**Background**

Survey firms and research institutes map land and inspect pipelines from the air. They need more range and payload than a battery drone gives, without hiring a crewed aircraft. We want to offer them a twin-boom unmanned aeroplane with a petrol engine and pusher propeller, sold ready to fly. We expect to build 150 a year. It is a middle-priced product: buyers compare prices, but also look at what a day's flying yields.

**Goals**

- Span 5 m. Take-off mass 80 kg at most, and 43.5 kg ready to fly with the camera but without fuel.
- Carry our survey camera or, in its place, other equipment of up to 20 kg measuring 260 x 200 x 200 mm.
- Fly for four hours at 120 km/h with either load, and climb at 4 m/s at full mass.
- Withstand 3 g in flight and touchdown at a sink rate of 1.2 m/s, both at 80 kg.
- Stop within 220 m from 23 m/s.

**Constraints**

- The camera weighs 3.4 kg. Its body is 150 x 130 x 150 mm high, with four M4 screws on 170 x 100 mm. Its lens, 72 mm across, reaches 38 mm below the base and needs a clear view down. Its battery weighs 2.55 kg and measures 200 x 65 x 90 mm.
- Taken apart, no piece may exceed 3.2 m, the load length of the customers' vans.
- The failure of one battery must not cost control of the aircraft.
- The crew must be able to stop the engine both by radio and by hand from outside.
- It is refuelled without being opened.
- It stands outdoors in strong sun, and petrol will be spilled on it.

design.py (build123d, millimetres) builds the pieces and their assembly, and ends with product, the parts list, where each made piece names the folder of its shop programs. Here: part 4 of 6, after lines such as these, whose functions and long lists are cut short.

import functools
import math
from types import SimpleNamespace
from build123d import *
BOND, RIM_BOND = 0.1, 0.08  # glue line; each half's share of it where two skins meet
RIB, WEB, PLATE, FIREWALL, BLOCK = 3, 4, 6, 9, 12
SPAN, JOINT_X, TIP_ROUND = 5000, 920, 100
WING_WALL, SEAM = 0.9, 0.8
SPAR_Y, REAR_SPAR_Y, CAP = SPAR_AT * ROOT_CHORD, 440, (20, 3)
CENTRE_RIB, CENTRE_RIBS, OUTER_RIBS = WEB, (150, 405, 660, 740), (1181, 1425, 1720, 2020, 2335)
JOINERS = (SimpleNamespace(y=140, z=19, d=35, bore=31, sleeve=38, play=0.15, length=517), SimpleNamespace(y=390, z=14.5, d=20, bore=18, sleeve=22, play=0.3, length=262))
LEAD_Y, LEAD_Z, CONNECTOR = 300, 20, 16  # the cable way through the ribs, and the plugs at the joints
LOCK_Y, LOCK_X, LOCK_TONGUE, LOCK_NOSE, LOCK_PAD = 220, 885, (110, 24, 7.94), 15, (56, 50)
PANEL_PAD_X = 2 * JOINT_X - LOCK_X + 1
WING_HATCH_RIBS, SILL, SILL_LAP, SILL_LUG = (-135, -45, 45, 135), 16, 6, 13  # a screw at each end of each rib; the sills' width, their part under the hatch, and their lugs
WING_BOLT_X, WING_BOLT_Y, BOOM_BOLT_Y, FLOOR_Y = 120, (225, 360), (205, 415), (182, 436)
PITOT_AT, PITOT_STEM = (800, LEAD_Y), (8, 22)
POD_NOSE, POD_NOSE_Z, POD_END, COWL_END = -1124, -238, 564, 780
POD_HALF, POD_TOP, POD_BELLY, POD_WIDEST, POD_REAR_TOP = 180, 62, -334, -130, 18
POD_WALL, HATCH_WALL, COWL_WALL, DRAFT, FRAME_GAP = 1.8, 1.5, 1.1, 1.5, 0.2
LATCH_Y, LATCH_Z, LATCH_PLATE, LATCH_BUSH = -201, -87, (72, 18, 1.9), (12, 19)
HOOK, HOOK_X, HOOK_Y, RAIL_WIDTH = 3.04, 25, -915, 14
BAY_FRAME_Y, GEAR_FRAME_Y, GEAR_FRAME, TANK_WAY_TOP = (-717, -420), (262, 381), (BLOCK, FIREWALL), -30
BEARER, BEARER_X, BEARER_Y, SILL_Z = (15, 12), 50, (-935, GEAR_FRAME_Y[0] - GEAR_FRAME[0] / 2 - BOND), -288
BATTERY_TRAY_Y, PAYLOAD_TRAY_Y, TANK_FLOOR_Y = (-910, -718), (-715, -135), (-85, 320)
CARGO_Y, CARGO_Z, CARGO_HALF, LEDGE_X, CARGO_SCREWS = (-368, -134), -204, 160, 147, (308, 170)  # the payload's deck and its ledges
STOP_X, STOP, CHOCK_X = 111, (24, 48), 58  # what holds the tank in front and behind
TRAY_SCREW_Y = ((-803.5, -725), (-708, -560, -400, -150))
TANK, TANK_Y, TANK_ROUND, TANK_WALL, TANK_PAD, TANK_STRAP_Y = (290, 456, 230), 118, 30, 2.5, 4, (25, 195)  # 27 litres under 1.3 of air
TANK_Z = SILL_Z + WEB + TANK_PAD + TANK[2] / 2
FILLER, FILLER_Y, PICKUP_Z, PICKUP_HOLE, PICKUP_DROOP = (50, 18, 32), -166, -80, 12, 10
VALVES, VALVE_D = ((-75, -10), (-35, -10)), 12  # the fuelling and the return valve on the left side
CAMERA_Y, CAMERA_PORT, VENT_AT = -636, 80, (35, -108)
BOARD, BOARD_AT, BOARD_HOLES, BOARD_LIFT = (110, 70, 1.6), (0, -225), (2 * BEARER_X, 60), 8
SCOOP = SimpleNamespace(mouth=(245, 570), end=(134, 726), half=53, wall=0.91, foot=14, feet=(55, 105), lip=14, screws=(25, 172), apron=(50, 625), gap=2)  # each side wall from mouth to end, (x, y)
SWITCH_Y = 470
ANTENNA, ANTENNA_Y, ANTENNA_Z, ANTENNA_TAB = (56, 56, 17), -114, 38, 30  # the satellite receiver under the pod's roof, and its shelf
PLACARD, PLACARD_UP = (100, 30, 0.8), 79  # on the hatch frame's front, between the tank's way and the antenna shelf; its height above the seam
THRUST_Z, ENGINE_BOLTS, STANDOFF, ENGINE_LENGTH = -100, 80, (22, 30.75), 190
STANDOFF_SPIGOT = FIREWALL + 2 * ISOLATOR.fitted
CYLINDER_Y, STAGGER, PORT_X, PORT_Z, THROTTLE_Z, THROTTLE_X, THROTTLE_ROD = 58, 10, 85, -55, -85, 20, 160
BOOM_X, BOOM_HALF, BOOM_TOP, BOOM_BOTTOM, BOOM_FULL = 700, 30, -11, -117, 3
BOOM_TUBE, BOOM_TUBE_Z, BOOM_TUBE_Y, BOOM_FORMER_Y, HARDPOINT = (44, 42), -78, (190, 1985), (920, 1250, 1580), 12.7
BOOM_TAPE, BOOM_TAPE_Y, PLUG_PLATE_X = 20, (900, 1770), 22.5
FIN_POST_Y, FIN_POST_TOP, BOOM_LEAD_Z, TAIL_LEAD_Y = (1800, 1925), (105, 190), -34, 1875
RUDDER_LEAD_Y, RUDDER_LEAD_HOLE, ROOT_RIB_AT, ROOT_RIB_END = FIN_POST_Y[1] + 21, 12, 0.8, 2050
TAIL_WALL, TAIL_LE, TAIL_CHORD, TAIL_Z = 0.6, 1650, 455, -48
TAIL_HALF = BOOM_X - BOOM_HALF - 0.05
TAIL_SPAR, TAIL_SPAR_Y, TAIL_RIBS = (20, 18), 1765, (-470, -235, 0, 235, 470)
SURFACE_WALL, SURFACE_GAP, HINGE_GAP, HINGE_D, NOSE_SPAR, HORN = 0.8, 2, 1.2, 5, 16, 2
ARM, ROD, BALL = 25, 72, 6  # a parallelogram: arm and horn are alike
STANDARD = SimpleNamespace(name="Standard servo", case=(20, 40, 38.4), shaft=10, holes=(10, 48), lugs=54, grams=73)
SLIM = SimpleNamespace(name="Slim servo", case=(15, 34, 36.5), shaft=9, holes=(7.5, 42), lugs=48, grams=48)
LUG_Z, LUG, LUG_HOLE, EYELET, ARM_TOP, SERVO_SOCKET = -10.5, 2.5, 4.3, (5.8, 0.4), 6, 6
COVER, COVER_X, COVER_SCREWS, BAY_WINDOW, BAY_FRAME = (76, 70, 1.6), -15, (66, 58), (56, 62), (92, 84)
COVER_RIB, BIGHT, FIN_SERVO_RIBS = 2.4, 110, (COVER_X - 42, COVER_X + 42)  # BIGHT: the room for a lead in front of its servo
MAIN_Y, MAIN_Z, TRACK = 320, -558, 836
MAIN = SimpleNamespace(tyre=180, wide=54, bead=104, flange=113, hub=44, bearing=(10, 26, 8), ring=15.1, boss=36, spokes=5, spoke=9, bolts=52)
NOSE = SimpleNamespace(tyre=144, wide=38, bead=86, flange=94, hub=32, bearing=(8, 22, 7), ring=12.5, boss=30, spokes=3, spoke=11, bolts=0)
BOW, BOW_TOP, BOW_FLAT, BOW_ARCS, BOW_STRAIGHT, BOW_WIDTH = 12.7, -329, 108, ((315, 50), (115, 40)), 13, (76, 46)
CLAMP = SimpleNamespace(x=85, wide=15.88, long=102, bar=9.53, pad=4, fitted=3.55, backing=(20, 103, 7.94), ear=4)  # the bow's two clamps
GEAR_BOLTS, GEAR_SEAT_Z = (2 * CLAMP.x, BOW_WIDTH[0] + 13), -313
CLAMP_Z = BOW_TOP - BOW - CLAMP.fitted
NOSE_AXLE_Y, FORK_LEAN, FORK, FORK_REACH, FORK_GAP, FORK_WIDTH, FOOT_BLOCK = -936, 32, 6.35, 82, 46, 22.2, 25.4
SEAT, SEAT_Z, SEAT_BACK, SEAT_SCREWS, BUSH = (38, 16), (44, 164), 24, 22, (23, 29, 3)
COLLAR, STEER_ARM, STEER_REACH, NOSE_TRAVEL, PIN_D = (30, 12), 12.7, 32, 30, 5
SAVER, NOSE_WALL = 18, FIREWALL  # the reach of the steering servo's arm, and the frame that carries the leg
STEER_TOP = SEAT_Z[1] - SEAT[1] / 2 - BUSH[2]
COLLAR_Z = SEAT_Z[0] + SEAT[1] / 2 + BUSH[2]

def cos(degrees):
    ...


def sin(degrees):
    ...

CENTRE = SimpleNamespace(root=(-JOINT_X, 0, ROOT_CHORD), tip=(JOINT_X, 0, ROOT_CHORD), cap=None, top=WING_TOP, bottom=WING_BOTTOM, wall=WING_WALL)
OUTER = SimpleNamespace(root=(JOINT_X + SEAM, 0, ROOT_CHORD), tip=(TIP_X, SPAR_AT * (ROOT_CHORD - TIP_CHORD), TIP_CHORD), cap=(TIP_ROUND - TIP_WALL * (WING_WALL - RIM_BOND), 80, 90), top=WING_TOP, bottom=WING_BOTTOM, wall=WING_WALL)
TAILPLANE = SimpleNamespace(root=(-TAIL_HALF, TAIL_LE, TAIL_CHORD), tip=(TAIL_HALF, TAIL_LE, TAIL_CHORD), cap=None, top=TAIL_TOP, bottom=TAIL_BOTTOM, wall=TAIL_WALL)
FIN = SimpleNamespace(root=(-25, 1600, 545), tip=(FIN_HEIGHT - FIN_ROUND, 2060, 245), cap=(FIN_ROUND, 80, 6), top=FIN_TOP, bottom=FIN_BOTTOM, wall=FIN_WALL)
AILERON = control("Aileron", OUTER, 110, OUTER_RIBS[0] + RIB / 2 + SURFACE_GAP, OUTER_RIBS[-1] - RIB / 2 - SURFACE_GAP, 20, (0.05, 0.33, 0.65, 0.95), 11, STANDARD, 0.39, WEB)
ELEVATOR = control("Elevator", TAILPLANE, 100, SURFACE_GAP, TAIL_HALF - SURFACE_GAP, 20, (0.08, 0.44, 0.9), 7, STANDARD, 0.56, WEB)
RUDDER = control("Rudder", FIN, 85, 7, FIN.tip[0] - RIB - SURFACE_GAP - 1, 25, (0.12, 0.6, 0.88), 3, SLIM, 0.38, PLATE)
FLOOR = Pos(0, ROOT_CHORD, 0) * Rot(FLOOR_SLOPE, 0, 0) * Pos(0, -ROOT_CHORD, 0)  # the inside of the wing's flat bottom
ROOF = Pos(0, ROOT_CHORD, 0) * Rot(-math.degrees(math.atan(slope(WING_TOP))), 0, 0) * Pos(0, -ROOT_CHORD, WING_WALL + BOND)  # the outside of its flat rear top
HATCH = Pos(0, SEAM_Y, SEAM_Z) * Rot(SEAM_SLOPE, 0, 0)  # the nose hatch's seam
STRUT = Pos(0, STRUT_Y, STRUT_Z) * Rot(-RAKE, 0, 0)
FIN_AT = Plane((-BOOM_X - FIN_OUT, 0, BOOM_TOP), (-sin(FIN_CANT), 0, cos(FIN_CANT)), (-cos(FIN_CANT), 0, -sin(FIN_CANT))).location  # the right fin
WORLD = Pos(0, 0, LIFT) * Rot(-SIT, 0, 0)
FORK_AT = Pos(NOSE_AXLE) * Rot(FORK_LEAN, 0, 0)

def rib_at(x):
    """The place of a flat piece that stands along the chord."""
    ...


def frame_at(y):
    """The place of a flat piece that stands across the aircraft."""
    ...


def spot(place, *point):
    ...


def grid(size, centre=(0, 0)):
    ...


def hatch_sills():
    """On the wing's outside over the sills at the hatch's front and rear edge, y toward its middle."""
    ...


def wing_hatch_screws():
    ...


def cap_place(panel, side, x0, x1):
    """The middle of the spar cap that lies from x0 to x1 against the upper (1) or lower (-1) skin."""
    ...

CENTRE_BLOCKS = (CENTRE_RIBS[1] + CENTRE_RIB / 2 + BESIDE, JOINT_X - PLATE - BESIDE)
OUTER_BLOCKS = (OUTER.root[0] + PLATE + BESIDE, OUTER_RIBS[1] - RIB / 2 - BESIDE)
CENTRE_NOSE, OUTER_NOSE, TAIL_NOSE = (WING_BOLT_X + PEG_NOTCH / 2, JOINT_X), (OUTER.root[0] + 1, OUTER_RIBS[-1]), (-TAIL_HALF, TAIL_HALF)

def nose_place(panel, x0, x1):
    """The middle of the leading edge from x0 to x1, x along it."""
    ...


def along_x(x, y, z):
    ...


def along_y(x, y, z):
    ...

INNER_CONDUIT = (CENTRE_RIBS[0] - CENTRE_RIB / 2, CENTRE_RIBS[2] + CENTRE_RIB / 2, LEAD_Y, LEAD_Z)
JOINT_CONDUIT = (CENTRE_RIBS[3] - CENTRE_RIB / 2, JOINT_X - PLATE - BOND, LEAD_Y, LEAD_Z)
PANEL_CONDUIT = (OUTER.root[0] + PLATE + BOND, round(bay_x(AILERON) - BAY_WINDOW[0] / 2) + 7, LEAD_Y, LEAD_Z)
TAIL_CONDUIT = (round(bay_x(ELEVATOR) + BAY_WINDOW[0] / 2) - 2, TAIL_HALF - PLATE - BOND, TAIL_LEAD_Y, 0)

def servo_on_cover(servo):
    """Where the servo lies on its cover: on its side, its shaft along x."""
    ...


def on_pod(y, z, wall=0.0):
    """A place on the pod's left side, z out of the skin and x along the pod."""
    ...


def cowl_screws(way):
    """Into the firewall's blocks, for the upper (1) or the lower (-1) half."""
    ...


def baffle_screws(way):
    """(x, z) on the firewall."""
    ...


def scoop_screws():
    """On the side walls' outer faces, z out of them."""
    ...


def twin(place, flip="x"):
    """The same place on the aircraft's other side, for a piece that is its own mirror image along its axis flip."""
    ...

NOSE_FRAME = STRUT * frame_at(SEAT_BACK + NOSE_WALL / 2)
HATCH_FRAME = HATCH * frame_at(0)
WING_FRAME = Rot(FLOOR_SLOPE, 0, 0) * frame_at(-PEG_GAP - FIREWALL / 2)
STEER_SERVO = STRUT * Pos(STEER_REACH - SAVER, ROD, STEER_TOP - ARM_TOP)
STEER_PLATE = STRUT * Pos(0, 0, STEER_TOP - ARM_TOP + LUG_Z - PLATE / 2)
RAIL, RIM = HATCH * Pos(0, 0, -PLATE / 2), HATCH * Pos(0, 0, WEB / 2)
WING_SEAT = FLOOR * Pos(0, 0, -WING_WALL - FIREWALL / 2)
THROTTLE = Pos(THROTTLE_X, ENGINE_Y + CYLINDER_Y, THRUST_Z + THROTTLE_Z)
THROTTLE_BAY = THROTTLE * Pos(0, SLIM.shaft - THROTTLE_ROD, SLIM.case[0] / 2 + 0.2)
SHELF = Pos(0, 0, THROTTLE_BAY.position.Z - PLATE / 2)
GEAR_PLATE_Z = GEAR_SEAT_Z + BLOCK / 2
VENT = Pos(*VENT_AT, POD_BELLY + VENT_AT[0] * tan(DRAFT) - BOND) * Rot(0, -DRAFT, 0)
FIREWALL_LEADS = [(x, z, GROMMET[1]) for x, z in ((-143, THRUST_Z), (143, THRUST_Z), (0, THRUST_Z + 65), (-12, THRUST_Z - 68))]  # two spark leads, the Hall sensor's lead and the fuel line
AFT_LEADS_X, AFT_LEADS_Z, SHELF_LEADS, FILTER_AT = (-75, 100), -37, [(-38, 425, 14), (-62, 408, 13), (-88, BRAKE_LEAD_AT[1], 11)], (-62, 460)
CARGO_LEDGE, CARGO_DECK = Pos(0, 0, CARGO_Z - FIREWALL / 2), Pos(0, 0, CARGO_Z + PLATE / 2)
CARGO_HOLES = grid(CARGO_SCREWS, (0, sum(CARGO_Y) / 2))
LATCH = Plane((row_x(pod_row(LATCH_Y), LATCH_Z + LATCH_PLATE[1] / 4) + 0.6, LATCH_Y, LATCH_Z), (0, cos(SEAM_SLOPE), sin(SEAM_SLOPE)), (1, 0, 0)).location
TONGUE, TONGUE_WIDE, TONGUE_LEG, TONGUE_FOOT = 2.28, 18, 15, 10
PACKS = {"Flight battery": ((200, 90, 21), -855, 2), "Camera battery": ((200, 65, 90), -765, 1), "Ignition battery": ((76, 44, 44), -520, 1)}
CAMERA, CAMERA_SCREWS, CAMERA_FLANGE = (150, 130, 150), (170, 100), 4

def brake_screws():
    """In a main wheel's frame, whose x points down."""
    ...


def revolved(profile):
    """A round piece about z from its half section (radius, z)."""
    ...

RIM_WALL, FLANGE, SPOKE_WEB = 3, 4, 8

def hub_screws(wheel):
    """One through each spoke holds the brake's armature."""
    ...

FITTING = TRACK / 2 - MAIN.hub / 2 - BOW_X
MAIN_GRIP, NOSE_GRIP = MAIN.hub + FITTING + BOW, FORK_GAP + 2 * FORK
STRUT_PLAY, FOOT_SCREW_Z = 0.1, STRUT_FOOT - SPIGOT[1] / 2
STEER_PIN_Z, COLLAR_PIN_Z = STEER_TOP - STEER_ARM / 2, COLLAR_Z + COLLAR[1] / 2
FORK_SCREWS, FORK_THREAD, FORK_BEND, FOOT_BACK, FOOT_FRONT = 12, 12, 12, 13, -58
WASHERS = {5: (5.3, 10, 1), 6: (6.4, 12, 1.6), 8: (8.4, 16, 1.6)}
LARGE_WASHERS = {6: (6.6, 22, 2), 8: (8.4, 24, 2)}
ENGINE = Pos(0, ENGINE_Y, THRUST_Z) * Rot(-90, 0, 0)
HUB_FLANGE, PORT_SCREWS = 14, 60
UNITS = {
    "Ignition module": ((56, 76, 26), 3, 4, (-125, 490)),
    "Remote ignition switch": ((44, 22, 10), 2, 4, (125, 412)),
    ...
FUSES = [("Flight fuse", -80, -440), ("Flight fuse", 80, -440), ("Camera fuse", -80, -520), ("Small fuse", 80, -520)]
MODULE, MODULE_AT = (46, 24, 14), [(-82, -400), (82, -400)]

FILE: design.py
def make_toggle_switch():
    """Its body bears on the panel at z = 0; the bush is threaded M6 x 0.75."""
    with BuildPart() as switch:
        add(revolved([(0, 0), (3, 0), (3, 8), (1.35, 8), (1.6, 16.5), (0, 17.7)]))
        Box(13, 10, 12, align=(Align.CENTER, Align.CENTER, Align.MAX))
        with Locations((-4, 0, -12), (4, 0, -12)):
            Box(0.8, 3, 8)
    return switch.part


def make_thin_nut(d, flats, high):
    with BuildPart() as nut:
        with BuildSketch():
            RegularPolygon(flats / 2, 6, major_radius=False)
            Circle(d / 2, mode=Mode.SUBTRACT)
        extrude(amount=high)
    return nut.part


# ---------------------------------------------------------------- layout: every copy's place, its body, its joins and its step
AT, BODIES, JOINS, JOINTS, LOOPS, DRIVES, STOPS, SPRINGS, ORDER, CABLES = {}, {"airframe": []}, [], [], [], [], [], [], [], []
X, Y, Z = Vector(1, 0, 0), Vector(0, 1, 0), Vector(0, 0, 1)
OVER, TYRES, SERVO_ENDS = Rot(180, 0, 0), {}, {}


class Side:
    """A frame in the airframe to lay pieces out in; with mirror, its image on the other side."""

    def __init__(self, frame=Location(), mirror=False):
        self.frame, self.mirror = frame, mirror

    def __mul__(self, place):
        return Side(self.frame * place, self.mirror)

    def put(self, piece, place=Location(), flip="x", body=None):
        AT.setdefault(piece, []).append(WORLD * (twin(self.frame * place, flip) if self.mirror else self.frame * place))
        copy = f"{piece}-{len(AT[piece])}"
        if body:
            BODIES.setdefault(body, []).append(copy)
        return copy

    def point(self, *point):
        p = spot(self.frame, *point)
        return spot(WORLD, -p.X if self.mirror else p.X, p.Y, p.Z)

    def at(self, *point):
        return [round(v, 3) for v in self.point(*point)]

    def way(self, *way):
        return [round(v, 6) for v in self.point(*way) - self.point(0, 0, 0)]

    def axis(self, *way):
        """A hinge's axis, such that both sides turn alike."""
        return [-v if self.mirror else v for v in self.way(*way)]

    def step(self, copies, way=Z, travel=60):
        return {"put": [copies] if isinstance(copies, str) else list(copies), "from": self.way(way), "travel": travel}

    def path(self, copies, *moves):
        return {"put": [copies] if isinstance(copies, str) else list(copies), "path": [self.way(*move) for move in moves]}


AIRFRAME = Side()


def join(kind, first, *others):
    JOINS.extend([first, other, kind] for other in others)


def glue(first, *others):
    join("glue", first, *others)


def group(name, steps):
    """Builds a group aside."""
    ORDER.append({"group": name, "steps": [{"put": [step]} if isinstance(step, str) else step for step in steps]})
    return "@" + name


def hinge(name, side, at, axis, moves, on="airframe", **words):
    JOINTS.append({"name": name, "type": "hinge", "on": on, "moves": moves, "at": side.at(at), "axis": side.axis(axis), **words})


def fit_servo(side, servo, body):
    """A servo whose shaft is the side's z: its case, its output, and the steps that fit its four eyelets and screws."""
    case, output = side.put(servo.name), side.put(servo.name + " output", body=body)
    fixing = [side.step([side.put(piece, Pos(x, y, LUG_Z + LUG + z)) for x, y in grid(servo.holes, (0, servo.shaft))], Z, 12) for piece, z in (("Servo eyelet", 0), ("Servo screw", EYELET[1]))]
    hinge(body, side, (0, 0, 0), Z, body)
    SERVO_ENDS[body] = side * along_y(0, servo.shaft - servo.case[1] / 2 + 4, SERVO_SOCKET - servo.case[2])
    return case, output, fixing


def fit_arm(side, output, body, piece="Servo arm"):
    arm, screw = side.put(piece, flip="y", body=body), side.put("Arm screw with thread lock", Pos(0, 0, ARM_TOP), body=body)
    join("press", output, arm)
    return [side.step(arm, Z, 10), side.step(screw, Z, 12)]


def pushrod(side, name, start, end, on, to, piece="Pushrod", far_end=("Ball link", "Link ball"), far_screw="Link screw with thread lock"):
    """A link in the side's XY plane from a servo arm on the body on to a horn on the body to."""
    start, end = Vector(start), Vector(end)
    line = side * Plane((start + end) / 2, end - start, Z).location
    half, rod = (end - start).length / 2, line.put(piece, flip="z", body=name)
    steps = [rod]
    for way, body, (eye, ball) in ((-1, on, ("Ball link", "Link ball")), (1, to, far_end)):
        place = Pos(way * half, 0) * Rot(0, 0, 90 + 90 * way)
        steps.append(line.step([line.put(eye, place, "z", name), line.put(ball, place, "z", body)], way * X, 15))
    screws = [side.put(screw, Pos(p.X, p.Y, BALL / 2), body=body) for screw, p, body in (("Link screw with thread lock", start, on), (far_screw, end, to))]
    hinge(name, side, start, Z, name, on)
    LOOPS.append({"between": [name, to], "at": side.at(end), "axis": side.way(Z)})
    return group(name, steps), side.step(screws, Z, 14)


def servo_unit(bay, servo, name, arm_turn):
    """A servo on its cover, built aside."""
    cover, lying = bay.put(servo.name + " cover", flip="y"), bay * servo_on_cover(servo)
    case, output, fixing = fit_servo(lying, servo, name + " servo")
    arm = lying * Rot(0, 0, arm_turn)
    unit = group(name + " servo", [{"put": [case, output]}, *fit_arm(arm, output, name + " servo"), bay.step(cover, -Z, 40), *fixing])
    screws = [bay.put("Servo screw", Pos(x, y, -COVER[2]) * OVER) for x, y in grid(COVER_SCREWS, (COVER_X, 0))]
    return [bay.step(unit, -Z, 50), bay.step(screws, -Z, 12)], [case, output]


def fixed_edge(side, surface):
    """What is bonded into the fixed surface: the hinge spar with its blocks, the group that they make, and the servo frame."""
    side = side * surface.frame
    spar = side.put(surface.name + " hinge spar", frame_at(-HINGE_GAP - surface.spar / 2), "z")
    blocks = [side.put("Hinge block", Pos(x, 0) * frame_at(-HINGE_GAP - surface.spar - BOND - BLOCK / 2), "z") for x in surface.hinges]
    glue(spar, *blocks)
    frame = (side * surface.bay).put("Servo frame", Pos(COVER_X, 0, PLATE / 2 + BOND))
    return SimpleNamespace(spar=spar, blocks=blocks, built=group(spar + " with its blocks", [spar, side.step(blocks, -Y, 15)]), frame=frame, framing=(side * surface.bay).step(frame, -Z, 20))


def control_surface(side, surface, name, edge, torque):
    """Builds a control surface with its hinges, servo and pushrod; gives the steps that fit them to the fixed surface."""
    side, kind = side * surface.frame, surface.name
    spar, strip = (side.put(kind + piece, flip="z", body=name) for piece in (" nose spar", " edge strip"))
    turn = math.degrees(math.atan(surface.skew))
    ribs = [side.put(kind + " rib", Pos(x, 0) * Rot(0, 0, -turn) * rib_at(0), "z", name) for x in surface.ribs]
    top, bottom = (side.put(piece, Pos(0, surface.chord) * Rot(-way * surface.wedge, 0, 0) * Pos(0, 0, way * SURFACE_WALL / 2), "z", name) for piece, way in ((kind + " skin", 1), (kind + " slotted skin", -1)))
    lever = side.put(kind + " horn", rib_at(surface.horn_x), "z", name)
    steps = [bottom, side.step([spar, strip]), side.step(ribs), side.step(top), side.step(lever, -Z, 40)]
    for sheet in (top, bottom):
        glue(sheet, spar, strip, lever, *ribs)
    glue(lever, spar)
    for x, block in zip(surface.hinges, edge.blocks):
        fixed, moving = side.put("Hinge fixed half", Pos(x, 0)), side.put("Hinge moving half", Pos(x, 0), body=name)
        glue(fixed, edge.spar, block)
        glue(moving, spar)
        steps.append(side.step([fixed, moving], -Y, 25))
    built = group(name, steps)
    hinge(name, side, (surface.hinges[1], 0, 0), X, name, range=[-surface.swing, surface.swing])
    fitting, motor = servo_unit(side * surface.bay, surface.servo, name, -surface.wedge)
    shaft = spot(surface.bay * servo_on_cover(surface.servo), 0, 0, 0)
    link = side * rib_at(shaft.X + ARM_TOP + BALL / 2)
    rod, screws = pushrod(link, name + " rod", (shaft.Y, shaft.Z - ARM), (0, -ARM), name + " servo", name, far_screw="Horn screw")
    nut = link.put("Horn nut", Pos(0, -ARM, -BALL / 2 - HORN) * OVER, body=name)
    DRIVES.append({"joint": name, "by": motor, "rated": torque / 2, "peak": torque, "speed": 660})
    return [side.path(built, (0, 20, 0), (0, 0, 60)), *fitting, link.step(rod, Z, 15), screws, link.step(nut, -Z, 10)]

def spar_caps(side, panel, x0, x1, piece, web_copy, skins):
    caps = [side.put(piece, cap_place(panel, way, x0, x1)) for way in (1, -1)]
    for cap, sheet in zip(caps, skins):
        glue(cap, web_copy, sheet)
    return [side.step(caps[0], Z, 20), side.step(caps[1], -Z, 20)]


def sleeve_blocks(side, stations, web_copy, ribs):
    blocks = [side.put("Sleeve block", rib_at(x), "z") for x in stations]
    for block, rib in zip(blocks, ribs):
        glue(block, web_copy, rib)
    return blocks


def lay_conduit(side, piece, conduit):
    return side.put(piece, along_x(conduit[0], *conduit[2:]))


def poured(*cores):
    return {"put": list(cores), "in_place": "poured"}


SIDES = {"left": Side(), "right": Side(mirror=True)}
JOINER_NAMES, HOSE_Y = ("Front", "Rear"), LEAD_Y - 18


def lay_centre_wing():
    upper, lower = AIRFRAME.put("Centre upper skin"), AIRFRAME.put("Centre lower skin")
    webs = [AIRFRAME.put("Centre web", frame_at(SPAR_Y)), AIRFRAME.put("Centre rear web", frame_at(REAR_SPAR_Y))]
    floor = AIRFRAME.put("Wing floor", FLOOR * Pos(0, 0, PLATE / 2 + BOND))
    ribs, plates, ledges, tubes, sockets, joiners, couplings, strips, cores, conduits, sheets = [], [floor], [], [], [], [], [], [], [], [], {upper: [], lower: []}
    for hand, side in SIDES.items():
        own = [side.put("Centre rib", rib_at(x), "z") for x in CENTRE_RIBS] + [side.put("Joint rib", rib_at(JOINT_X - PLATE / 2), "z")]
        ribs += own
        plates += [side.put("Boom plate", FLOOR * Pos(BOOM_X, 0, FIREWALL / 2 + BOND)), side.put("Lock pad", FLOOR * Pos(LOCK_X, LOCK_Y, WEB / 2 + BOND))]
        glue(plates[-2], own[2], own[3])
        glue(floor, own[0])
        ledges.append(side.put("Hatch ledge", rib_at(CENTRE_RIBS[0] - CENTRE_RIB / 2 - BOND - PLATE / 2), "z"))
        glue(ledges[-1], own[0])
        strips.append(side.put("Centre nose strip", nose_place(CENTRE, *CENTRE_NOSE)))
        cores.append(side.put(hand.title() + " centre core"))
        for shell, piece in ((upper, "Upper shear sheet"), (lower, "Lower shear sheet")):
            sheets[shell] += [side.put(piece, rib_at((a + b) / 2), "z") for a, b in zip(CENTRE_RIBS, CENTRE_RIBS[1:3])]
            glue(cores[-1], shell, *sheets[shell][-2:])
            glue(shell, strips[-1], *sheets[shell][-2:])
        ways = [lay_conduit(side, "Inner conduit", INNER_CONDUIT), lay_conduit(side, "Pitot conduit" if hand == "left" else "Joint conduit", JOINT_CONDUIT)]
        glue(ways[0], *own[:3])
        glue(ways[1], *own[3:])
        conduits += [side.step(ways[0], X, 600), side.step(ways[1], X, 20), side.step(own[-1], Z, 90)]
        blocks = sleeve_blocks(side, CENTRE_BLOCKS, webs[0], (own[1], own[-1]))
        tubes.append(side.step(blocks, -Y, 60))
        for name, joiner in zip(JOINER_NAMES, JOINERS):
            place = along_x(JOINT_X - joiner.length, joiner.y, joiner.z)
            sleeve, rod = side.put(name + " sleeve", place), side.put(name + " joiner", place)
            glue(sleeve, rod, *own[2:], *[own[1], *blocks] * (joiner is JOINERS[0]))
            tubes.append(side.step(sleeve, X, joiner.length + 10))
            joiners.append(side.step(rod, X, joiner.length + 10))
        socket = side.put("Joint socket", along_x(JOINT_X, LEAD_Y, LEAD_Z))
        glue(socket, own[-1])
        sockets.append(side.step(socket, X, 25))
        couplings.append(side.put("Harness connector" if hand == "left" else "Right wing connector", FLOOR * Pos(70, LEAD_Y, PLATE + 2 * BOND)))
    pegs = [AIRFRAME.put("Peg rib", rib_at(x)) for x in (-WING_BOLT_X, WING_BOLT_X)]
    coupling = AIRFRAME.put("Hose coupling", FLOOR * Pos(70, HOSE_Y, PLATE + 2 * BOND))
    washers = []
    for size, thick, seats in ((8, PLATE, [(floor, x, y) for x in (-WING_BOLT_X, WING_BOLT_X) for y in WING_BOLT_Y]),
                               (6, FIREWALL, [(plate, x, y) for plate, x in zip(plates[1::2], (BOOM_X, -BOOM_X)) for y in BOOM_BOLT_Y])):
        for plate, x, y in seats:
            washers.append(AIRFRAME.put(f"Large washer M{size}", FLOOR * Pos(x, y, thick + 2 * BOND)))
            glue(plate, washers[-1])
    inserts = [AIRFRAME.put("Insert", place * Pos(0, 0, -WING_WALL - BOND)) for place in wing_hatch_screws()]
    sills = [AIRFRAME.put("Hatch sill", place * Pos(0, 0, -WING_WALL - BOND - PLATE / 2)) for place in hatch_sills()]
    for sill, own in zip(sills, (inserts[:len(WING_HATCH_RIBS)], inserts[len(WING_HATCH_RIBS):])):
        glue(sill, upper, ribs[0], ribs[len(ribs) // 2], *own)
    glue(webs[0], *ribs, *pegs)
    glue(webs[1], upper, lower, *[rib for rib in ribs if "Centre" in rib])
    glue(upper, lower, *ribs, *pegs)
    glue(lower, *ribs, *pegs, *plates)
    glue(floor, *couplings, coupling)
    caps = spar_caps(AIRFRAME, CENTRE, -JOINT_X, JOINT_X, "Centre spar cap", webs[0], (upper, lower))
    fairing, pitot = AIRFRAME.put("Wing fairing", ROOF), AIRFRAME.put("Pitot probe", FLOOR * Pos(*PITOT_AT))
    glue(upper, fairing)
    glue(lower, pitot)
    upper, lower = (group(shell + " with its shear sheets", [shell, AIRFRAME.step(sheets[shell], way, 20)]) for shell, way in ((upper, -Z), (lower, Z)))
    steps = [{"put": webs}, AIRFRAME.step([rib for rib in ribs if "Centre" in rib], Z, 90), *conduits, *caps, *tubes, *sockets, AIRFRAME.step([*pegs, *strips], -Y, 20), AIRFRAME.step(plates, -Z, 30), AIRFRAME.step(washers), AIRFRAME.step([*ledges, *sills], Z, 40),
             *[(AIRFRAME * place).step(insert, Z, 10) for place, insert in zip(wing_hatch_screws(), inserts)], AIRFRAME.step(lower, -Z, 40),
             AIRFRAME.step([*couplings, coupling]), AIRFRAME.step(upper, Z, 80), (AIRFRAME * FLOOR).step(pitot, -Z, 30), poured(*cores), AIRFRAME.step(fairing, Z, 30), *joiners]
    return group("centre wing", steps)


def lay_outer_panel(hand, side):
    """The sleeves of all panels and the joiners of all centre wings are bonded on one gauge of two parallel mandrels; the play in the ribs' holes takes up their scatter."""
    upper, lower = side.put(hand.title() + " upper skin"), side.put(hand.title() + " lower skin")
    web_copy = side.put("Outer web", frame_at(SPAR_Y), "z")
    names = ["Outer rib 1", "Outer rib 2", "Outer rib 3", "Outer rib 4", "Tip rib"]
    ribs = [side.put("Joint rib", rib_at(OUTER.root[0] + PLATE / 2), "z")] + [side.put(name, rib_at(x), "z") for name, x in zip(names, OUTER_RIBS)]
    edge = fixed_edge(side, AILERON)
    pad = side.put("Lock pad", FLOOR * Pos(PANEL_PAD_X, LOCK_Y, WEB / 2 + 1.5 * BOND))
    tongue = side.put("Lock tongue", FLOOR * Pos(LOCK_X, LOCK_Y, WEB + 2 * BOND + LOCK_TONGUE[2] / 2), "y")
    plug = side.put("Joint plug", along_x(JOINT_X, LEAD_Y, LEAD_Z))
    sleeves = [side.put(name + " sleeve", along_x(OUTER.root[0], joiner.y, joiner.z)) for name, joiner in zip(JOINER_NAMES, JOINERS)]
    blocks = sleeve_blocks(side, OUTER_BLOCKS, web_copy, (ribs[0], ribs[2]))
    strip, foam = side.put("Outer nose strip", nose_place(OUTER, *OUTER_NOSE)), side.put(hand.title() + " panel core")
    glue(web_copy, *ribs)
    glue(upper, lower, edge.spar, strip, *ribs)
    glue(lower, edge.spar, edge.frame, pad, strip, *ribs)
    glue(foam, upper, lower, edge.frame, edge.spar)
    glue(sleeves[0], *ribs[:3], *blocks)
    glue(sleeves[1], *ribs[:2])
    glue(tongue, pad, ribs[0])
    glue(plug, ribs[0])
    conduit, liner = lay_conduit(side, "Panel conduit", PANEL_CONDUIT), side.put(hand.title() + " aileron liner")
    glue(conduit, ribs[0], liner)
    glue(liner, upper, lower, edge.frame)
    caps = spar_caps(side, OUTER, OUTER.root[0], OUTER_RIBS[-1], "Outer spar cap", web_copy, (upper, lower))
    steps = [web_copy, side.step(ribs[1:], Z, 90), side.step(conduit, -X, PANEL_CONDUIT[1] - OUTER_RIBS[0] + 10), side.step(ribs[0], Z, 90), *caps, side.step([*blocks, strip], -Y, 60), side.step(sleeves, -X, JOINERS[0].length + 10), side.step([tongue, plug], -X, 80), side.step(pad, -Z, 20),
             side.path(liner, (12, 0, 0), (0, 0, 80)), edge.framing, side.step(lower, -Z, 40), side.step(edge.built), side.step(upper, Z, 80), poured(foam)]
    return group(hand + " panel", steps + control_surface(side, AILERON, hand + " aileron", edge, 3.9))


def lay_tailplane():
    tail = AIRFRAME * Pos(0, 0, TAIL_Z)
    upper, lower = tail.put("Tailplane upper skin"), tail.put("Tailplane lower skin")
    spar = tail.put("Tail spar", along_x(-TAIL_HALF + 1, TAIL_SPAR_Y, 0))
    ribs = [tail.put("Tail rib", rib_at(x)) for x in TAIL_RIBS]
    strip, foam = tail.put("Tail nose strip", nose_place(TAILPLANE, *TAIL_NOSE)), tail.put("Tailplane core")
    steps, edges, surfaces = [spar, tail.step(ribs[2], X, 700)], [], []
    for (hand, side), own in zip(SIDES.items(), (ribs[3:], ribs[1::-1])):
        side = side * Pos(0, 0, TAIL_Z)
        ribs.append(side.put("Tail end rib", rib_at(TAIL_HALF - PLATE / 2), "z"))
        nuts = [side.put("Tail nut", Pos(TAIL_HALF - PLATE, y, 0) * Rot(0, -90, 0)) for y in FIN_POST_Y]
        join("press", ribs[-1], *nuts)
        socket = side.put("Joint socket", along_x(TAIL_HALF, TAIL_LEAD_Y, 0))
        glue(socket, ribs[-1])
        edge = fixed_edge(side, ELEVATOR)
        conduit, liner = lay_conduit(side, "Tail conduit", TAIL_CONDUIT), side.put(hand.title() + " elevator liner")
        glue(conduit, ribs[-1], liner)
        glue(liner, upper, lower, edge.frame)
        steps += [*[side.step(rib, X, 480) for rib in own], side.step(conduit, X, 100), side.step(ribs[-1], X, 20), side.step(nuts, -X, 15), side.step(socket, X, 25), side.path(liner, (-8, 0, 0), (0, 0, 60)), edge.framing]
        edges.append(edge.built)
        glue(upper, edge.spar)
        glue(lower, edge.spar, edge.frame)
        glue(foam, edge.spar, edge.frame)
        surfaces += control_surface(side, ELEVATOR, hand + " elevator", edge, 3.9)
    glue(lower, strip, foam, *ribs)
    glue(upper, lower, strip, foam, *ribs)
    glue(spar, foam, *ribs)
    return group("tailplane", [*steps, tail.step(strip, -Y, 20), tail.step(lower, -Z, 40), *[tail.step(edge) for edge in edges], tail.step(upper, Z, 40), poured(foam), *surfaces])


def lay_boom(hand):
    """Laid out as the right boom."""
    side = Side(mirror=hand == "left")
    boom, fin = side * Pos(-BOOM_X, 0, 0), side * FIN_AT
    inner, outer = boom.put(hand.title() + " boom inner half"), boom.put(hand.title() + " boom outer half")
    spine = boom.put("Boom tube", along_y(0, BOOM_TUBE_Y[0], BOOM_TUBE_Z))
    blocks = [boom.put(name, frame_at(spot(FLOOR, 0, y, -WING_WALL).Y)) for name, y in zip(("Front hardpoint", "Rear hardpoint"), BOOM_BOLT_Y)]
    formers = [boom.put("Boom former", frame_at(y)) for y in BOOM_FORMER_Y]
    posts = [boom.put(name, frame_at(y), "z") for name, y in zip(("Front fin post", "Rear fin post"), FIN_POST_Y)]
    coupling = boom.put("Harness connector", Pos(0, LEAD_Y + 50, BOOM_TUBE_Z + BOOM_TUBE[0] / 2 + BOND) * Rot(0, 0, 90))
    for part in (spine, inner, outer):
        glue(part, *blocks, *formers, *posts)
    glue(spine, coupling)
    tapes = [boom.put("Boom seam tape", place) for place in (Location(), Pos(0, 0, BOOM_TOP + BOOM_BOTTOM) * Rot(0, 180, 0))]
    plate = boom.put("Plug plate", rib_at(PLUG_PLATE_X), "z")
    glue(inner, outer, *tapes)
    glue(outer, *tapes)
    fin_inner, fin_outer, rib = fin.put(hand.title() + " fin inner skin"), fin.put(hand.title() + " fin outer skin"), fin.put("Fin rib", rib_at(FIN.tip[0] - 1 - RIB / 2), "z")
    edge, plug = fixed_edge(fin, RUDDER), SIDES[hand].put("Joint plug", along_x(TAIL_HALF, TAIL_LEAD_Y, TAIL_Z))
    ties = [(fin * RUDDER.frame).put("Fin servo rib", rib_at(RUDDER.bay.position.X + x), "z") for x in FIN_SERVO_RIBS]
    glue(plate, plug, *posts)
    roots = [fin.put(name, rib_at(ROOT_RIB_AT + WEB / 2), "z") for name in ("Front root rib", "Rear root rib")]
    skid = boom.put("Tail skid", rib_at(0), "z")
    glue(skid, spine, inner, outer, *posts)
    glue(roots[0], outer, fin_inner, fin_outer, *posts)
    glue(roots[1], outer, fin_inner, fin_outer, posts[1])
    glue(fin_inner, edge.frame, rib, edge.spar, *posts, *ties)
    glue(fin_outer, fin_inner, rib, edge.spar, *posts, *ties)
    for tie in ties:
        glue(tie, edge.frame, edge.spar)
    half_fin = group(hand + " fin", [fin_inner, fin.step([rib, edge.frame]), fin.step(edge.built), fin.step(ties)])
    steps = [spine, *[boom.step(part, -Y, 300) for part in blocks[::-1]], *[boom.step(part, Y, 1100) for part in formers + posts], boom.step(coupling), boom.step(plate, X, 20),
             boom.step(tapes[0], Z, 10), boom.step([tapes[1], skid], -Z, 30), boom.step(inner, X), boom.step(outer, -X), boom.step(plug, X, 25), fin.step(roots, Z, 50), fin.step(half_fin, -Z, 50), side.step(fin_outer, -X, 80)]
    return group(hand + " boom", steps + control_surface(fin, RUDDER, hand + " rudder", edge, 3.1))


def lay_wheel(side, wheel, name, on):
    """About the side's z; built aside with its bearings."""
    kind = name.split()[-2].title()
    tyre, body = side.put(kind + " tyre", body=name), side.put(kind + " hub", flip="y", body=name)
    spacer = side.put(kind + " bearing spacer", Pos(0, 0, wheel.bearing[2] - wheel.hub / 2), body=on)
    steps = [body]
    for way, place in ((-1, Pos(0, 0, -wheel.hub / 2)), (1, Pos(0, 0, wheel.hub / 2 - wheel.bearing[2]))):
        rings = [side.put(kind + " bearing outer ring", place, body=name), side.put(kind + " bearing inner ring", place, body=on)]
        join("press", body, rings[0])
        steps += [side.step(rings, way * Z, 15)] + [side.step(spacer, Z, 45)] * (way < 0)
    if wheel.bolts:
        screws = [side.put("Hub screw with thread lock", Pos(x, y, SPOKE_WEB / 2), body=name) for x, y in hub_screws(wheel)]
        steps += [side.step(side.put("Brake armature", flip="y", body=name), -Z, 30), side.step(screws, Z, 35)]
    join("press", body, tyre)
    hinge(name, side, (0, 0, 0), Z, name, on or "airframe")
    return group(name, [*steps, side.step(tyre, Z, 60)]), tyre


def lay_main_gear():
    bow = AIRFRAME.put("Gear bow", Pos(0, MAIN_Y))
    steps = [bow]
    for hand, side in SIDES.items():
        side = side * Pos(TRACK / 2, MAIN_Y, MAIN_Z) * Rot(0, 90, 0)
        wheel, tyre = lay_wheel(side, MAIN, hand + " main wheel", None)
        TYRES[hand + " main wheel"] = tyre
        fitting, pin = side.put("Axle fitting", Pos(0, 0, -MAIN.hub / 2 - FITTING), "y"), side.put("Main axle", Pos(0, 0, MAIN.hub / 2) * OVER)
        washer, nut = (side.put(piece, Pos(0, 0, MAIN.hub / 2 - MAIN_GRIP - z) * OVER) for piece, z in (("Washer M8", 0), ("Main axle nut", WASHERS[8][2])))
        magnet, screws = side.put("Brake magnet", flip="y"), [side.put("Brake screw with thread lock", Pos(x, y, MAIN.hub / 2 - MAIN_GRIP) * OVER) for x, y in brake_screws()]
        steps += [side.step(fitting), side.step(magnet), side.step(screws, -Z, 30), side.step(wheel), side.step(pin, Z, 90), side.step(washer, -Z, 20), side.step(nut, -Z, 20)]
    saddles, bars = [], []
    for hand, side in SIDES.items():
        side = side * Pos(CLAMP.x, MAIN_Y)
        seat, bar = side.put("Gear saddle", rib_at(0), "z"), side.put("Gear clamp bar", Pos(0, 0, CLAMP_Z - CLAMP.bar / 2))
        pads = [side.put("Gear pad", Pos(0, 0, z)) for z in (BOW_TOP + CLAMP.fitted - CLAMP.pad / 2, CLAMP_Z + CLAMP.pad / 2)]
        glue(seat, pads[0])
        glue(bar, pads[1])
        saddles.append(side.step(group(hand + " gear saddle", [seat, side.step(pads[0], -Z, 25)]), -Z, 40))
        bars.append(side.step(group(hand + " clamp bar", [bar, side.step(pads[1], Z, 10)]), -Z, 20))
    screws = [AIRFRAME.put("Gear screw with nylon patch", Pos(x, y, CLAMP_Z - CLAMP.bar) * OVER) for x, y in grid(GEAR_BOLTS, (0, MAIN_Y))]
    return [*saddles, AIRFRAME.step(group("main gear", steps), -Z, 60), *bars, AIRFRAME.step(screws, -Z, 70)]


def lay_nose_gear():
    """The leg is pinned together on the bench and lowered through the hatch; the wheel's foot then goes on from below."""
    leg, fork = AIRFRAME * STRUT, AIRFRAME * STRUT * FORK_AT
    seats, fixing = [], []
    for z, turn in zip(SEAT_Z, (Rot(0, 180, 0), Location())):
        seat, bush = leg.put("Strut seat", Pos(0, 0, z)), leg.put("Strut bush", Pos(0, 0, z) * turn * Pos(0, 0, -SEAT[1] / 2))
        join("press", seat, bush)
        seats.append(group(f"strut seat at {z}", [seat, leg.step(bush, Z if z == SEAT_Z[0] else -Z, 25)]))
        places = [Pos(side * SEAT_SCREWS / 2, SEAT_BACK + NOSE_WALL, z) * Rot(-90, 0, 0) for side in (-1, 1)]
        fixing += [leg.path([leg.put(piece, p * Pos(0, 0, lift)) for p in places], (0, 150, 0), (0, 0, 260)) for piece, lift in (("Washer M5", 0), ("Seat screw with thread lock", WASHERS[5][2]))]
    collar, spring = leg.put("Strut collar", Pos(0, 0, COLLAR_Z), body="nose leg"), leg.put("Strut spring", Pos(0, 0, COLLAR_Z + COLLAR[1]), body="nose steering")
    arm, strut = leg.put("Steering arm", Pos(0, 0, STEER_PIN_Z), body="nose steering"), leg.put("Nose strut", body="nose leg")
    pins = [leg.put("Cross pin", Pos(0, 15, z) * Rot(90, 0, 0), body=body) for z, body in ((COLLAR_PIN_Z, "nose leg"), (STEER_PIN_Z, "nose steering"))]
    join("press", pins[0], collar, strut)
    join("press", pins[1], arm)
    unit = group("nose leg", [strut, leg.step(collar, Z, 150), leg.step(pins[0], -Y, 35), leg.step(spring, Z, 130), leg.step(arm, Z, 50), leg.step(pins[1], -Y, 35), leg.step(seats[0], -Z, 230), leg.step(seats[1], Z, 40)])
    block, yoke = leg.put("Foot block", rib_at(0), body="nose leg"), fork.put("Nose fork", body="nose leg")
    yoke_screws = [fork.put("Fork screw with thread lock", Pos(side * FORK_SCREWS / 2, 0, FORK_REACH) * OVER, body="nose leg") for side in (-1, 1)]
    axle_line = fork * Rot(0, -90, 0)
    wheel, TYRES["nose wheel"] = lay_wheel(axle_line, NOSE, "nose wheel", "nose leg")
    spacers = [axle_line.put("Fork spacer", Pos(0, 0, z), body="nose leg") for z in (NOSE.hub / 2, -FORK_GAP / 2)]
    pin = axle_line.put("Nose axle", Pos(0, 0, NOSE_GRIP / 2) * OVER, body="nose leg")
    washer, nut = (axle_line.put(piece, Pos(0, 0, -NOSE_GRIP / 2 - z) * OVER, body="nose leg") for piece, z in (("Washer M6", 0), ("Nose axle nut", WASHERS[6][2])))
    foot_screw, foot_nut = (leg.put(piece, Pos(side * FOOT_BLOCK / 2, 0, FOOT_SCREW_Z) * Rot(0, side * 90, 0), body="nose leg") for piece, side in (("Foot screw", -1), ("Foot nut", 1)))
    spaced_wheel = group("nose wheel and spacers", [wheel, axle_line.step(spacers[0], Z, 10), axle_line.step(spacers[1], -Z, 10)])
    foot = group("nose foot", [block, fork.step(yoke, -Z, 20), fork.step(yoke_screws, -Z, 20), fork.step(spaced_wheel, -Z, 100), axle_line.step(pin, Z, 75), axle_line.step(washer, -Z, 15), axle_line.step(nut, -Z, 15)])
    steps = [leg.path(unit, (0, -1, 0), (0, 0, 400)), *fixing, leg.step(foot, -Z, 40), leg.step(foot_screw, -X, 40), leg.step(foot_nut, X, 15)]
    hinge("nose steering", leg, (0, 0, STEER_PIN_Z), Z, "nose steering", range=[-30, 30])
    JOINTS.append({"name": "nose spring", "type": "slide", "on": "nose steering", "moves": "nose leg", "at": leg.at(0, 0, STEER_PIN_Z), "axis": leg.way(Z), "range": [0, NOSE_TRAVEL]})
    STOPS.extend({"joint": "nose spring", "at": at, "between": [strut, pins[1]]} for at in (0, NOSE_TRAVEL))
    SPRINGS.append({"copy": spring, "from": ["nose leg", leg.at(0, 0, COLLAR_Z + COLLAR[1])], "to": ["nose steering", leg.at(0, 0, STEER_TOP - STEER_ARM)]})
    servo, link, gearing = AIRFRAME * STEER_SERVO, leg * Pos(0, 0, STEER_TOP + BALL / 2), STEER_REACH / SAVER
    case, output, fixing = fit_servo(servo, STANDARD, "steering servo")
    rod, screws = pushrod(link, "steering rod", (STEER_REACH, ROD), (STEER_REACH, 0), "steering servo", "nose steering")
    DRIVES.append({"joint": "nose steering", "by": [case, output], "rated": round(1.95 * gearing, 1), "peak": round(3.9 * gearing, 1), "speed": round(660 / gearing)})
    return steps + [servo.step([case, output], Z, 200), *fixing, *fit_arm(servo, output, "steering servo", "Steering servo arm"), link.path(rod, (0, 0, 0.5), (0, 45, 0), (0, 0, 200)), screws]


def lay_pod():
    halves = [AIRFRAME.put("Pod left half"), AIRFRAME.put("Pod right half")]
    nose = AIRFRAME.put("Nose frame", NOSE_FRAME)
    frames = [AIRFRAME.put(name, place) for name, place in zip(("Front bay frame", "Rear bay frame", "Hatch frame", "Wing frame"), (*map(frame_at, BAY_FRAME_Y), HATCH_FRAME, WING_FRAME))]
    gear_frames = [AIRFRAME.put(name, frame_at(y)) for name, y in zip(("Front gear frame", "Rear gear frame"), GEAR_FRAME_Y)]
    wall, gear_plate = AIRFRAME.put("Firewall", frame_at(POD_END - FIREWALL / 2)), AIRFRAME.put("Gear plate", Pos(0, 0, GEAR_PLATE_Z))
    seat, shelf, rail, steering = (AIRFRAME.put(name, place) for name, place in (("Wing seat", WING_SEAT), ("Engine shelf", SHELF), ("Hatch rail", RAIL), ("Steering plate", STEER_PLATE)))
    bearers = [AIRFRAME.put("Bearer", Pos(x, 0, SILL_Z - BEARER[1] / 2)) for x in (-BEARER_X, BEARER_X)]
    floor, pad = AIRFRAME.put("Tank floor", Pos(0, 0, SILL_Z + WEB / 2)), AIRFRAME.put("Tank pad", Pos(0, TANK_Y, SILL_Z + WEB + TANK_PAD / 2))
    backing = [AIRFRAME.put("Gear backing plate", Pos(x, MAIN_Y, GEAR_SEAT_Z + BLOCK + CLAMP.backing[2] / 2)) for x in (-CLAMP.x, CLAMP.x)]
    wing_nuts = [AIRFRAME.put("Blind nut M8", WING_SEAT * Pos(x, y, -FIREWALL / 2) * OVER) for x in (-WING_BOLT_X, WING_BOLT_X) for y in WING_BOLT_Y]
    cowl_places = cowl_screws(1) + cowl_screws(-1)
    blocks = [AIRFRAME.put("Cowl block", Plane(spot(place, 0, 0, -COWL_WALL - 3 * BOND), Plane(place).z_dir, Y).location) for place in cowl_places]
    grommets = [AIRFRAME.put("Grommet", along_y(x, POD_END, z)) for x, z, _ in FIREWALL_LEADS]
    inserts = [AIRFRAME.put("Insert", place * Pos(0, 0, -COWL_WALL - 3 * BOND)) for place in cowl_places]
    for block, insert in zip(blocks, inserts):
        glue(block, insert)
    bolts = grid((ENGINE_BOLTS, ENGINE_BOLTS), (0, THRUST_Z))
    aft, fore = ([AIRFRAME.put("Engine isolator", along_y(x, y, z) * turn) for x, z in bolts] for y, turn in ((POD_END, Location()), (POD_END - FIREWALL, OVER)))
    baffle_inserts = [AIRFRAME.put("Insert", along_y(x, POD_END, z)) for x, z in baffle_screws(1) + baffle_screws(-1)]
    chocks = [AIRFRAME.put("Tank chock", rib_at(x)) for x in (-CHOCK_X, CHOCK_X)]
    tapes = [AIRFRAME.put(name + " seam tape") for name in ("Nose", "Keel", "Deck")]
    ledges = []
    for side, half in zip(SIDES.values(), halves):
        ledge, nuts = side.put("Deck ledge", CARGO_LEDGE, "z"), [side.put("Deck nut", Pos(x, y, CARGO_Z - FIREWALL) * OVER) for x, y in CARGO_HOLES if x > 0]
        join("press", ledge, *nuts)
        glue(ledge, half, frames[1])
        ledges.append(side.step(group(ledge + " with its nuts", [ledge, side.step(nuts, -Z, 12)]), X, 50))
    vent = (AIRFRAME * VENT).put("Vent valve")
    glue(halves[0], vent)
    fittings = []
    for port in (AIRFRAME * on_pod(*at) for at in VALVES):
        fittings += [port.step(port.put("Fuelling valve", Pos(0, 0, 0.2)), Z, 35), port.step(port.put("Valve nut", Pos(0, 0, -POD_WALL - 0.25) * OVER), -Z, 35)]
    left = group("left half", [halves[0], *fittings])
    antenna_shelf = AIRFRAME.put("Antenna shelf", Pos(0, 0, ANTENNA_Z - WEB / 2))
    glue(antenna_shelf, frames[2])
    join("press", wall, *grommets, *aft, *fore)
    glue(gear_plate, *backing)
    join("press", seat, *wing_nuts)
    for half in halves:
        glue(half, nose, *frames, *gear_frames, wall, seat, shelf, rail, steering, *tapes)
    glue(*halves)
    for bearer in bearers:
        glue(bearer, nose, *frames, gear_frames[0], floor)
    for chock in chocks:
        glue(chock, gear_plate, gear_frames[1])
    glue(gear_plate, *gear_frames)
    glue(seat, *gear_frames, wall)
    glue(shelf, gear_frames[1], wall)
    glue(steering, nose)
    glue(wall, *blocks, *baffle_inserts)
    glue(floor, pad)
    a = AIRFRAME
    steps = [gear_plate, a.step(backing, Z, 15), a.step(gear_frames[0], -Y, 20), a.step(gear_frames[1], Y, 20), a.step(chocks), a.step(frames, -Y, 20), a.path(bearers, (0, 0, 20), (0, -1400, 0)), a.step(nose, -Y, 20),
             a.path(floor, (0, 0, 12), (0, -548, 0), (0, 0, 300)), a.path(pad, (0, 0, 12), (0, -548, 0), (0, 0, 300)), a.step(shelf, Y, 20), a.step(wall, Y, 20), a.step([*blocks, *grommets, *aft, *baffle_inserts], Y, 20), a.step(fore, -Y, 20),
             *[(a * place).step(insert, Z, 10) for place, insert in zip(cowl_places, inserts)],
             a.step(group("wing seat", [seat, (a * WING_SEAT).step(wing_nuts, -Z, 15)]), Z, 30), (a * STRUT).step(steering, Z, 120), (a * HATCH).path(rail, (0, -20, 0), (0, 0, 100)),
             *ledges, a.step(tapes[:2], -Z, 10), a.step(tapes[2], Z, 10), a.step(antenna_shelf, Y, 15), a.step(left, X, 200), a.step(halves[1], -X, 200), (a * VENT).step(vent, -Z, 30)]
    return group("pod", steps), shelf, halves


SHELF_UNITS = {**{name: UNITS[name][3] for name in list(UNITS)[:3]}, "Fuel filter": FILTER_AT}
AVIONICS = {name: UNITS[name][3] for name in list(UNITS)[3:]}


def lay_engine(shelf):
    a, engine = AIRFRAME, AIRFRAME * ENGINE
    corners = grid((ENGINE_BOLTS, ENGINE_BOLTS))
    standoffs = [engine.put("Engine standoff", Pos(x, y, 0) * OVER) for x, y in corners]
    inside = [Pos(x, y, -STANDOFF[1] - STANDOFF_SPIGOT) * OVER for x, y in corners]
    washers, screws = [engine.put("Large washer M6", p) for p in inside], [engine.put("Engine screw with thread lock", p * Pos(0, 0, LARGE_WASHERS[6][2])) for p in inside]
    link = a * THROTTLE * rib_at(0)
    case, crank, lever = engine.put("Engine"), engine.put("Crankshaft", body="propeller"), link.put("Throttle lever", Rot(0, 0, 90), body="throttle")
    ports = [Pos(side * PORT_X, -PORT_Z, CYLINDER_Y + side * STAGGER) for side in (-1, 1)]
    mufflers = [engine.put("Muffler", port) for port in ports]
    port_screws = [engine.put("Muffler screw with thread lock", port * along_y(x, 5, 0)) for port in ports for x in (-PORT_SCREWS / 2, PORT_SCREWS / 2)]
    unit = group("engine", [{"put": [case, crank, lever]}, engine.step(mufflers, Y, 20), engine.step(port_screws, Y, 20)])
    hinge("propeller", engine, (0, 0, ENGINE_LENGTH), Z, "propeller")
    hinge("throttle", link, (0, 0, 0), Z, "throttle", range=[-37.5, 37.5])
    fitting, motor = servo_unit(THROTTLE_SIDE, SLIM, "throttle", 0)
    rod, link_screws = pushrod(link * Pos(0, 0, ARM_TOP + BALL / 2), "throttle rod", (-THROTTLE_ROD, ARM), (0, ARM), "throttle servo", "throttle", "Throttle rod", ("Rod end", "Rod end ball"))
    DRIVES.append({"joint": "propeller", "by": [case, crank], "rated": 17, "peak": 19, "speed": 45000})
    DRIVES.append({"joint": "throttle", "by": motor, "rated": 1.55, "peak": 3.1, "speed": 660})
    top = SHELF.position.Z + PLATE / 2 + BOND
    units = [a.put(piece, Pos(x, y, top)) for piece, (x, y) in SHELF_UNITS.items()]
    glue(shelf, *units)
    panel = a * on_pod(SWITCH_Y, POD_WIDEST)
    switch, nut = panel.put("Ignition switch", Pos(0, 0, -POD_WALL - 0.05)), panel.put("Switch nut", Pos(0, 0, 0.02))
    upper, lower = a.put("Upper baffle"), a.put("Lower baffle")
    feet = {way: a.step([a.put("Cover screw with nylon patch", along_y(x, POD_END + SCOOP.wall, z)) for x, z in baffle_screws(way)], Y, 12) for way in (1, -1)}
    walls = [a * place for place in scoop_screws()]
    nuts = [wall.put("Baffle nut", Pos(0, 0, -SCOOP.wall) * OVER) for wall in walls]
    join("press", upper, *nuts)
    hood = group("upper baffle", [upper, *[wall.step(nut, -Z, 10) for wall, nut in zip(walls, nuts)]])
    closing = [a.path(hood, (0, 0, SCOOP.lip - 0.5), (0, BLOCK + 1, 0), (0, 0, 130)), feet[1], *[wall.step(wall.put("Cover screw with nylon patch", Pos(0, 0, SCOOP.wall)), Z, 12) for wall in walls]]
    steps = [a.step(lower, Y, 30), feet[-1], engine.step(standoffs, Z, 60), engine.step(unit, Z, 160), *[a.path(parts, (0, -75, 0), (0, 0, 300)) for parts in (washers, screws)],
             a.path(fitting[0]["put"], (0, 0, 45), (0, -36, 0), (0, 0, 300)), fitting[1],
             a.path(rod, (0.5, 0, 0), (0, 320, 0)), *[a.path(screw, (14, 0, 0), (0, y, 0), (0, 0, 300)) for screw, y in zip(link_screws["put"], (1, 200))], a.path(switch, (-150, 0, 0), (0, 0, 300)), panel.step(nut, Z, 20)]
    return steps + [a.path(part, (0, 0, 50), (-x, SWITCH_Y - y, 0), (0, 0, 300)) for part, (x, y) in zip(units, SHELF_UNITS.values())] + closing


# The throttle servo hangs under its cover with its shaft toward +x: the mirror image of a bay that is turned over
THROTTLE_SIDE = Side(Pos(-THROTTLE_BAY.position.X, THROTTLE_BAY.position.Y, THROTTLE_BAY.position.Z) * Rot(0, 180, 0), True)


def lay_antenna():
    receiver = AIRFRAME.put("Satellite receiver", Pos(0, ANTENNA_Y, ANTENNA_Z + BOND))
    glue(receiver, "Antenna shelf-1")
    return AIRFRAME.path(receiver, (0, ANTENNA[1] + 4, 0), (0, 0, -90), (0, -250, 0), (0, 0, 200))

def lay_placard():
    """It faces the crew when the nose hatch is off."""
    placard = AIRFRAME.put("Placard", HATCH_FRAME * Pos(0, PLACARD_UP, PLATE / 2 + BOND + PLACARD[2] / 2))
    glue(placard, "Hatch frame-1")
    return AIRFRAME.path(placard, (0, -20, 0), (0, 0, 200))


def lay_tank():
    tank_at = AIRFRAME * Pos(0, TANK_Y, TANK_Z)
    tank, neck, outlet = tank_at.put("Tank"), tank_at * Pos(0, FILLER_Y, TANK[2] / 2 + FILLER[1]), tank_at * along_y(0, TANK[1] / 2, PICKUP_Z)
    cap, pickup = [neck.put("Filler cap"), neck.put("Filler seal")], [outlet.put("Fuel pickup"), outlet.put("Pickup grommet")]
    join("press", tank, cap[1], pickup[1])
    join("press", *cap)
    straps = [AIRFRAME.put("Tank strap", frame_at(y)) for y in TANK_STRAP_Y]
    for strap in straps:
        join("tie", strap, tank)
        glue(strap, "Bearer-1", "Bearer-2")
    built = group("tank", [tank, outlet.path(pickup, (0, 0, 8), (0, -150 * sin(PICKUP_DROOP), 150 * cos(PICKUP_DROOP))), neck.step(cap, Z, TANK[2] + FILLER[1])])
    return [AIRFRAME.path(built, (0, 0, 3), (0, -521, 0), (0, 0, 400)), {"put": straps, "in_place": "tied"}]


def lay_equipment():
    a, top = AIRFRAME, SILL_Z + WEB
    trays = [a.put(name, Pos(0, 0, top - WEB / 2)) for name in ("Battery tray", "Payload tray")]
    screws = [a.put("Tray screw", Pos(x, y, top)) for x in (-BEARER_X, BEARER_X) for ys in TRAY_SCREW_Y for y in ys]
    feet = [Pos(x, y, SILL_Z) for x, y in grid(CAMERA_SCREWS, (0, CAMERA_Y))]
    bolts, nuts = ([a.put(piece, foot * place) for foot in feet] for piece, place in (("Camera screw with thread lock", Pos(0, 0, WEB + CAMERA_FLANGE)), ("Camera nut", OVER)))
    join("press", trays[1], *nuts)
    payload = group("payload tray", [trays[1], a.step(nuts, -Z, 12)])
    steps = [a.path(trays[0], (0, 0, 12), (0, 400, 0), (0, 0, 400)), a.path(payload, (0, 0, 12), (0, -30, 0), (0, 0, 400)), a.step(screws, Z, 15),
             a.step(a.put("Survey camera", Pos(0, CAMERA_Y, top)), Z, 400), a.step(bolts, Z, 20)]
    for name, (size, y, count) in PACKS.items():
        packs, strap = [a.put(name, Pos(0, y, top + k * size[2])) for k in range(count)], a.put(name + " strap", Pos(0, y, SILL_Z) * rib_at(0))
        join("tie", strap, trays[y > BATTERY_TRAY_Y[1]], *packs)
        steps += [*[a.path(pack, (0, 0, 3), (0, 92 if count > 1 else 1, 0), (0, 0, 400)) for pack in packs], {"put": [strap], "in_place": "tied"}]
    corners = grid(BOARD_HOLES, BOARD_AT)
    steps += [a.step([a.put("Board spacer", Pos(x, y, top)) for x, y in corners]), a.step(a.put("Power board", Pos(*BOARD_AT, top + BOARD_LIFT)), Z, 400), a.step([a.put("Board screw", Pos(x, y, top + BOARD_LIFT + BOARD[2])) for x, y in corners], Z, 30)]
    units = [a.put(piece, Pos(x, y, top + BOND)) for piece, (x, y) in AVIONICS.items()] + [a.put(piece, Pos(x, y, top + BOND)) for piece, x, y in FUSES] + [a.put("Power module", Pos(x, y, top + BOND)) for x, y in MODULE_AT]
    glue(trays[1], *units)
    deck, stops = a.put("Payload deck", CARGO_DECK), [a.put("Tank stop", rib_at(x)) for x in (-STOP_X, STOP_X)]
    glue(deck, *stops)
    screws = [a.put("Deck screw with nylon patch", Pos(x, y, CARGO_Z + PLATE)) for x, y in CARGO_HOLES]
    return steps + [a.step(units, Z, 400), a.path(group("payload deck", [deck, a.step(stops, Y, 30)]), (0, -47, 0), (0, 0, 400)), a.step(screws, Z, 20)]


def lay_hatch(pod_halves):
    seam = AIRFRAME * HATCH
    hatch, rim = seam.put("Nose hatch"), AIRFRAME.put("Hatch rim", RIM)
    hooks = [seam.put("Hatch hook", Pos(x, HOOK_Y) * rib_at(0)) for x in (-HOOK_X, HOOK_X)]
    tongues, built, outside, screws = [], [], [], []
    for side, half in zip(SIDES.values(), pod_halves):
        side = side * LATCH
        plate, bush = side.put("Latch plate", Pos(0, 0, LATCH_PLATE[2] / 2)), side.put("Latch bush", Pos(0, 0, -LATCH_BUSH[1]))
        glue(plate, bush, half)
        tongues.append(side.put("Latch tongue", Pos(0, 0, -LATCH_BUSH[1])))
        nut = side.put("Latch nut", Pos(0, 0, -LATCH_BUSH[1] - TONGUE) * OVER)
        join("press", tongues[-1], nut)
        built.append(seam.step(group(tongues[-1] + " with its nut", [tongues[-1], side.step(nut, -Z, 10)]), Z, 50))
        outside.append(side.step(group("latch " + plate, [plate, side.step(bush, -Z, 10)]), Z, 30))
        screws.append(side.step(side.put("Latch screw with nylon patch", Pos(0, 0, LATCH_PLATE[2])), Z, 30))
    glue(rim, hatch, *hooks, *tongues)
    unit = group("nose hatch", [rim, seam.step(hooks, -Z, 15), *built, seam.step(hatch, Z, 60)])
    return [*outside, seam.path(unit, (0, -11, 0), (0, 0, 200)), *screws]


def cover_screws(places, crown=0.05):
    return [(AIRFRAME * place).step(AIRFRAME.put("Cover screw with nylon patch", place * Pos(0, 0, crown)), Z, 15) for place in places]
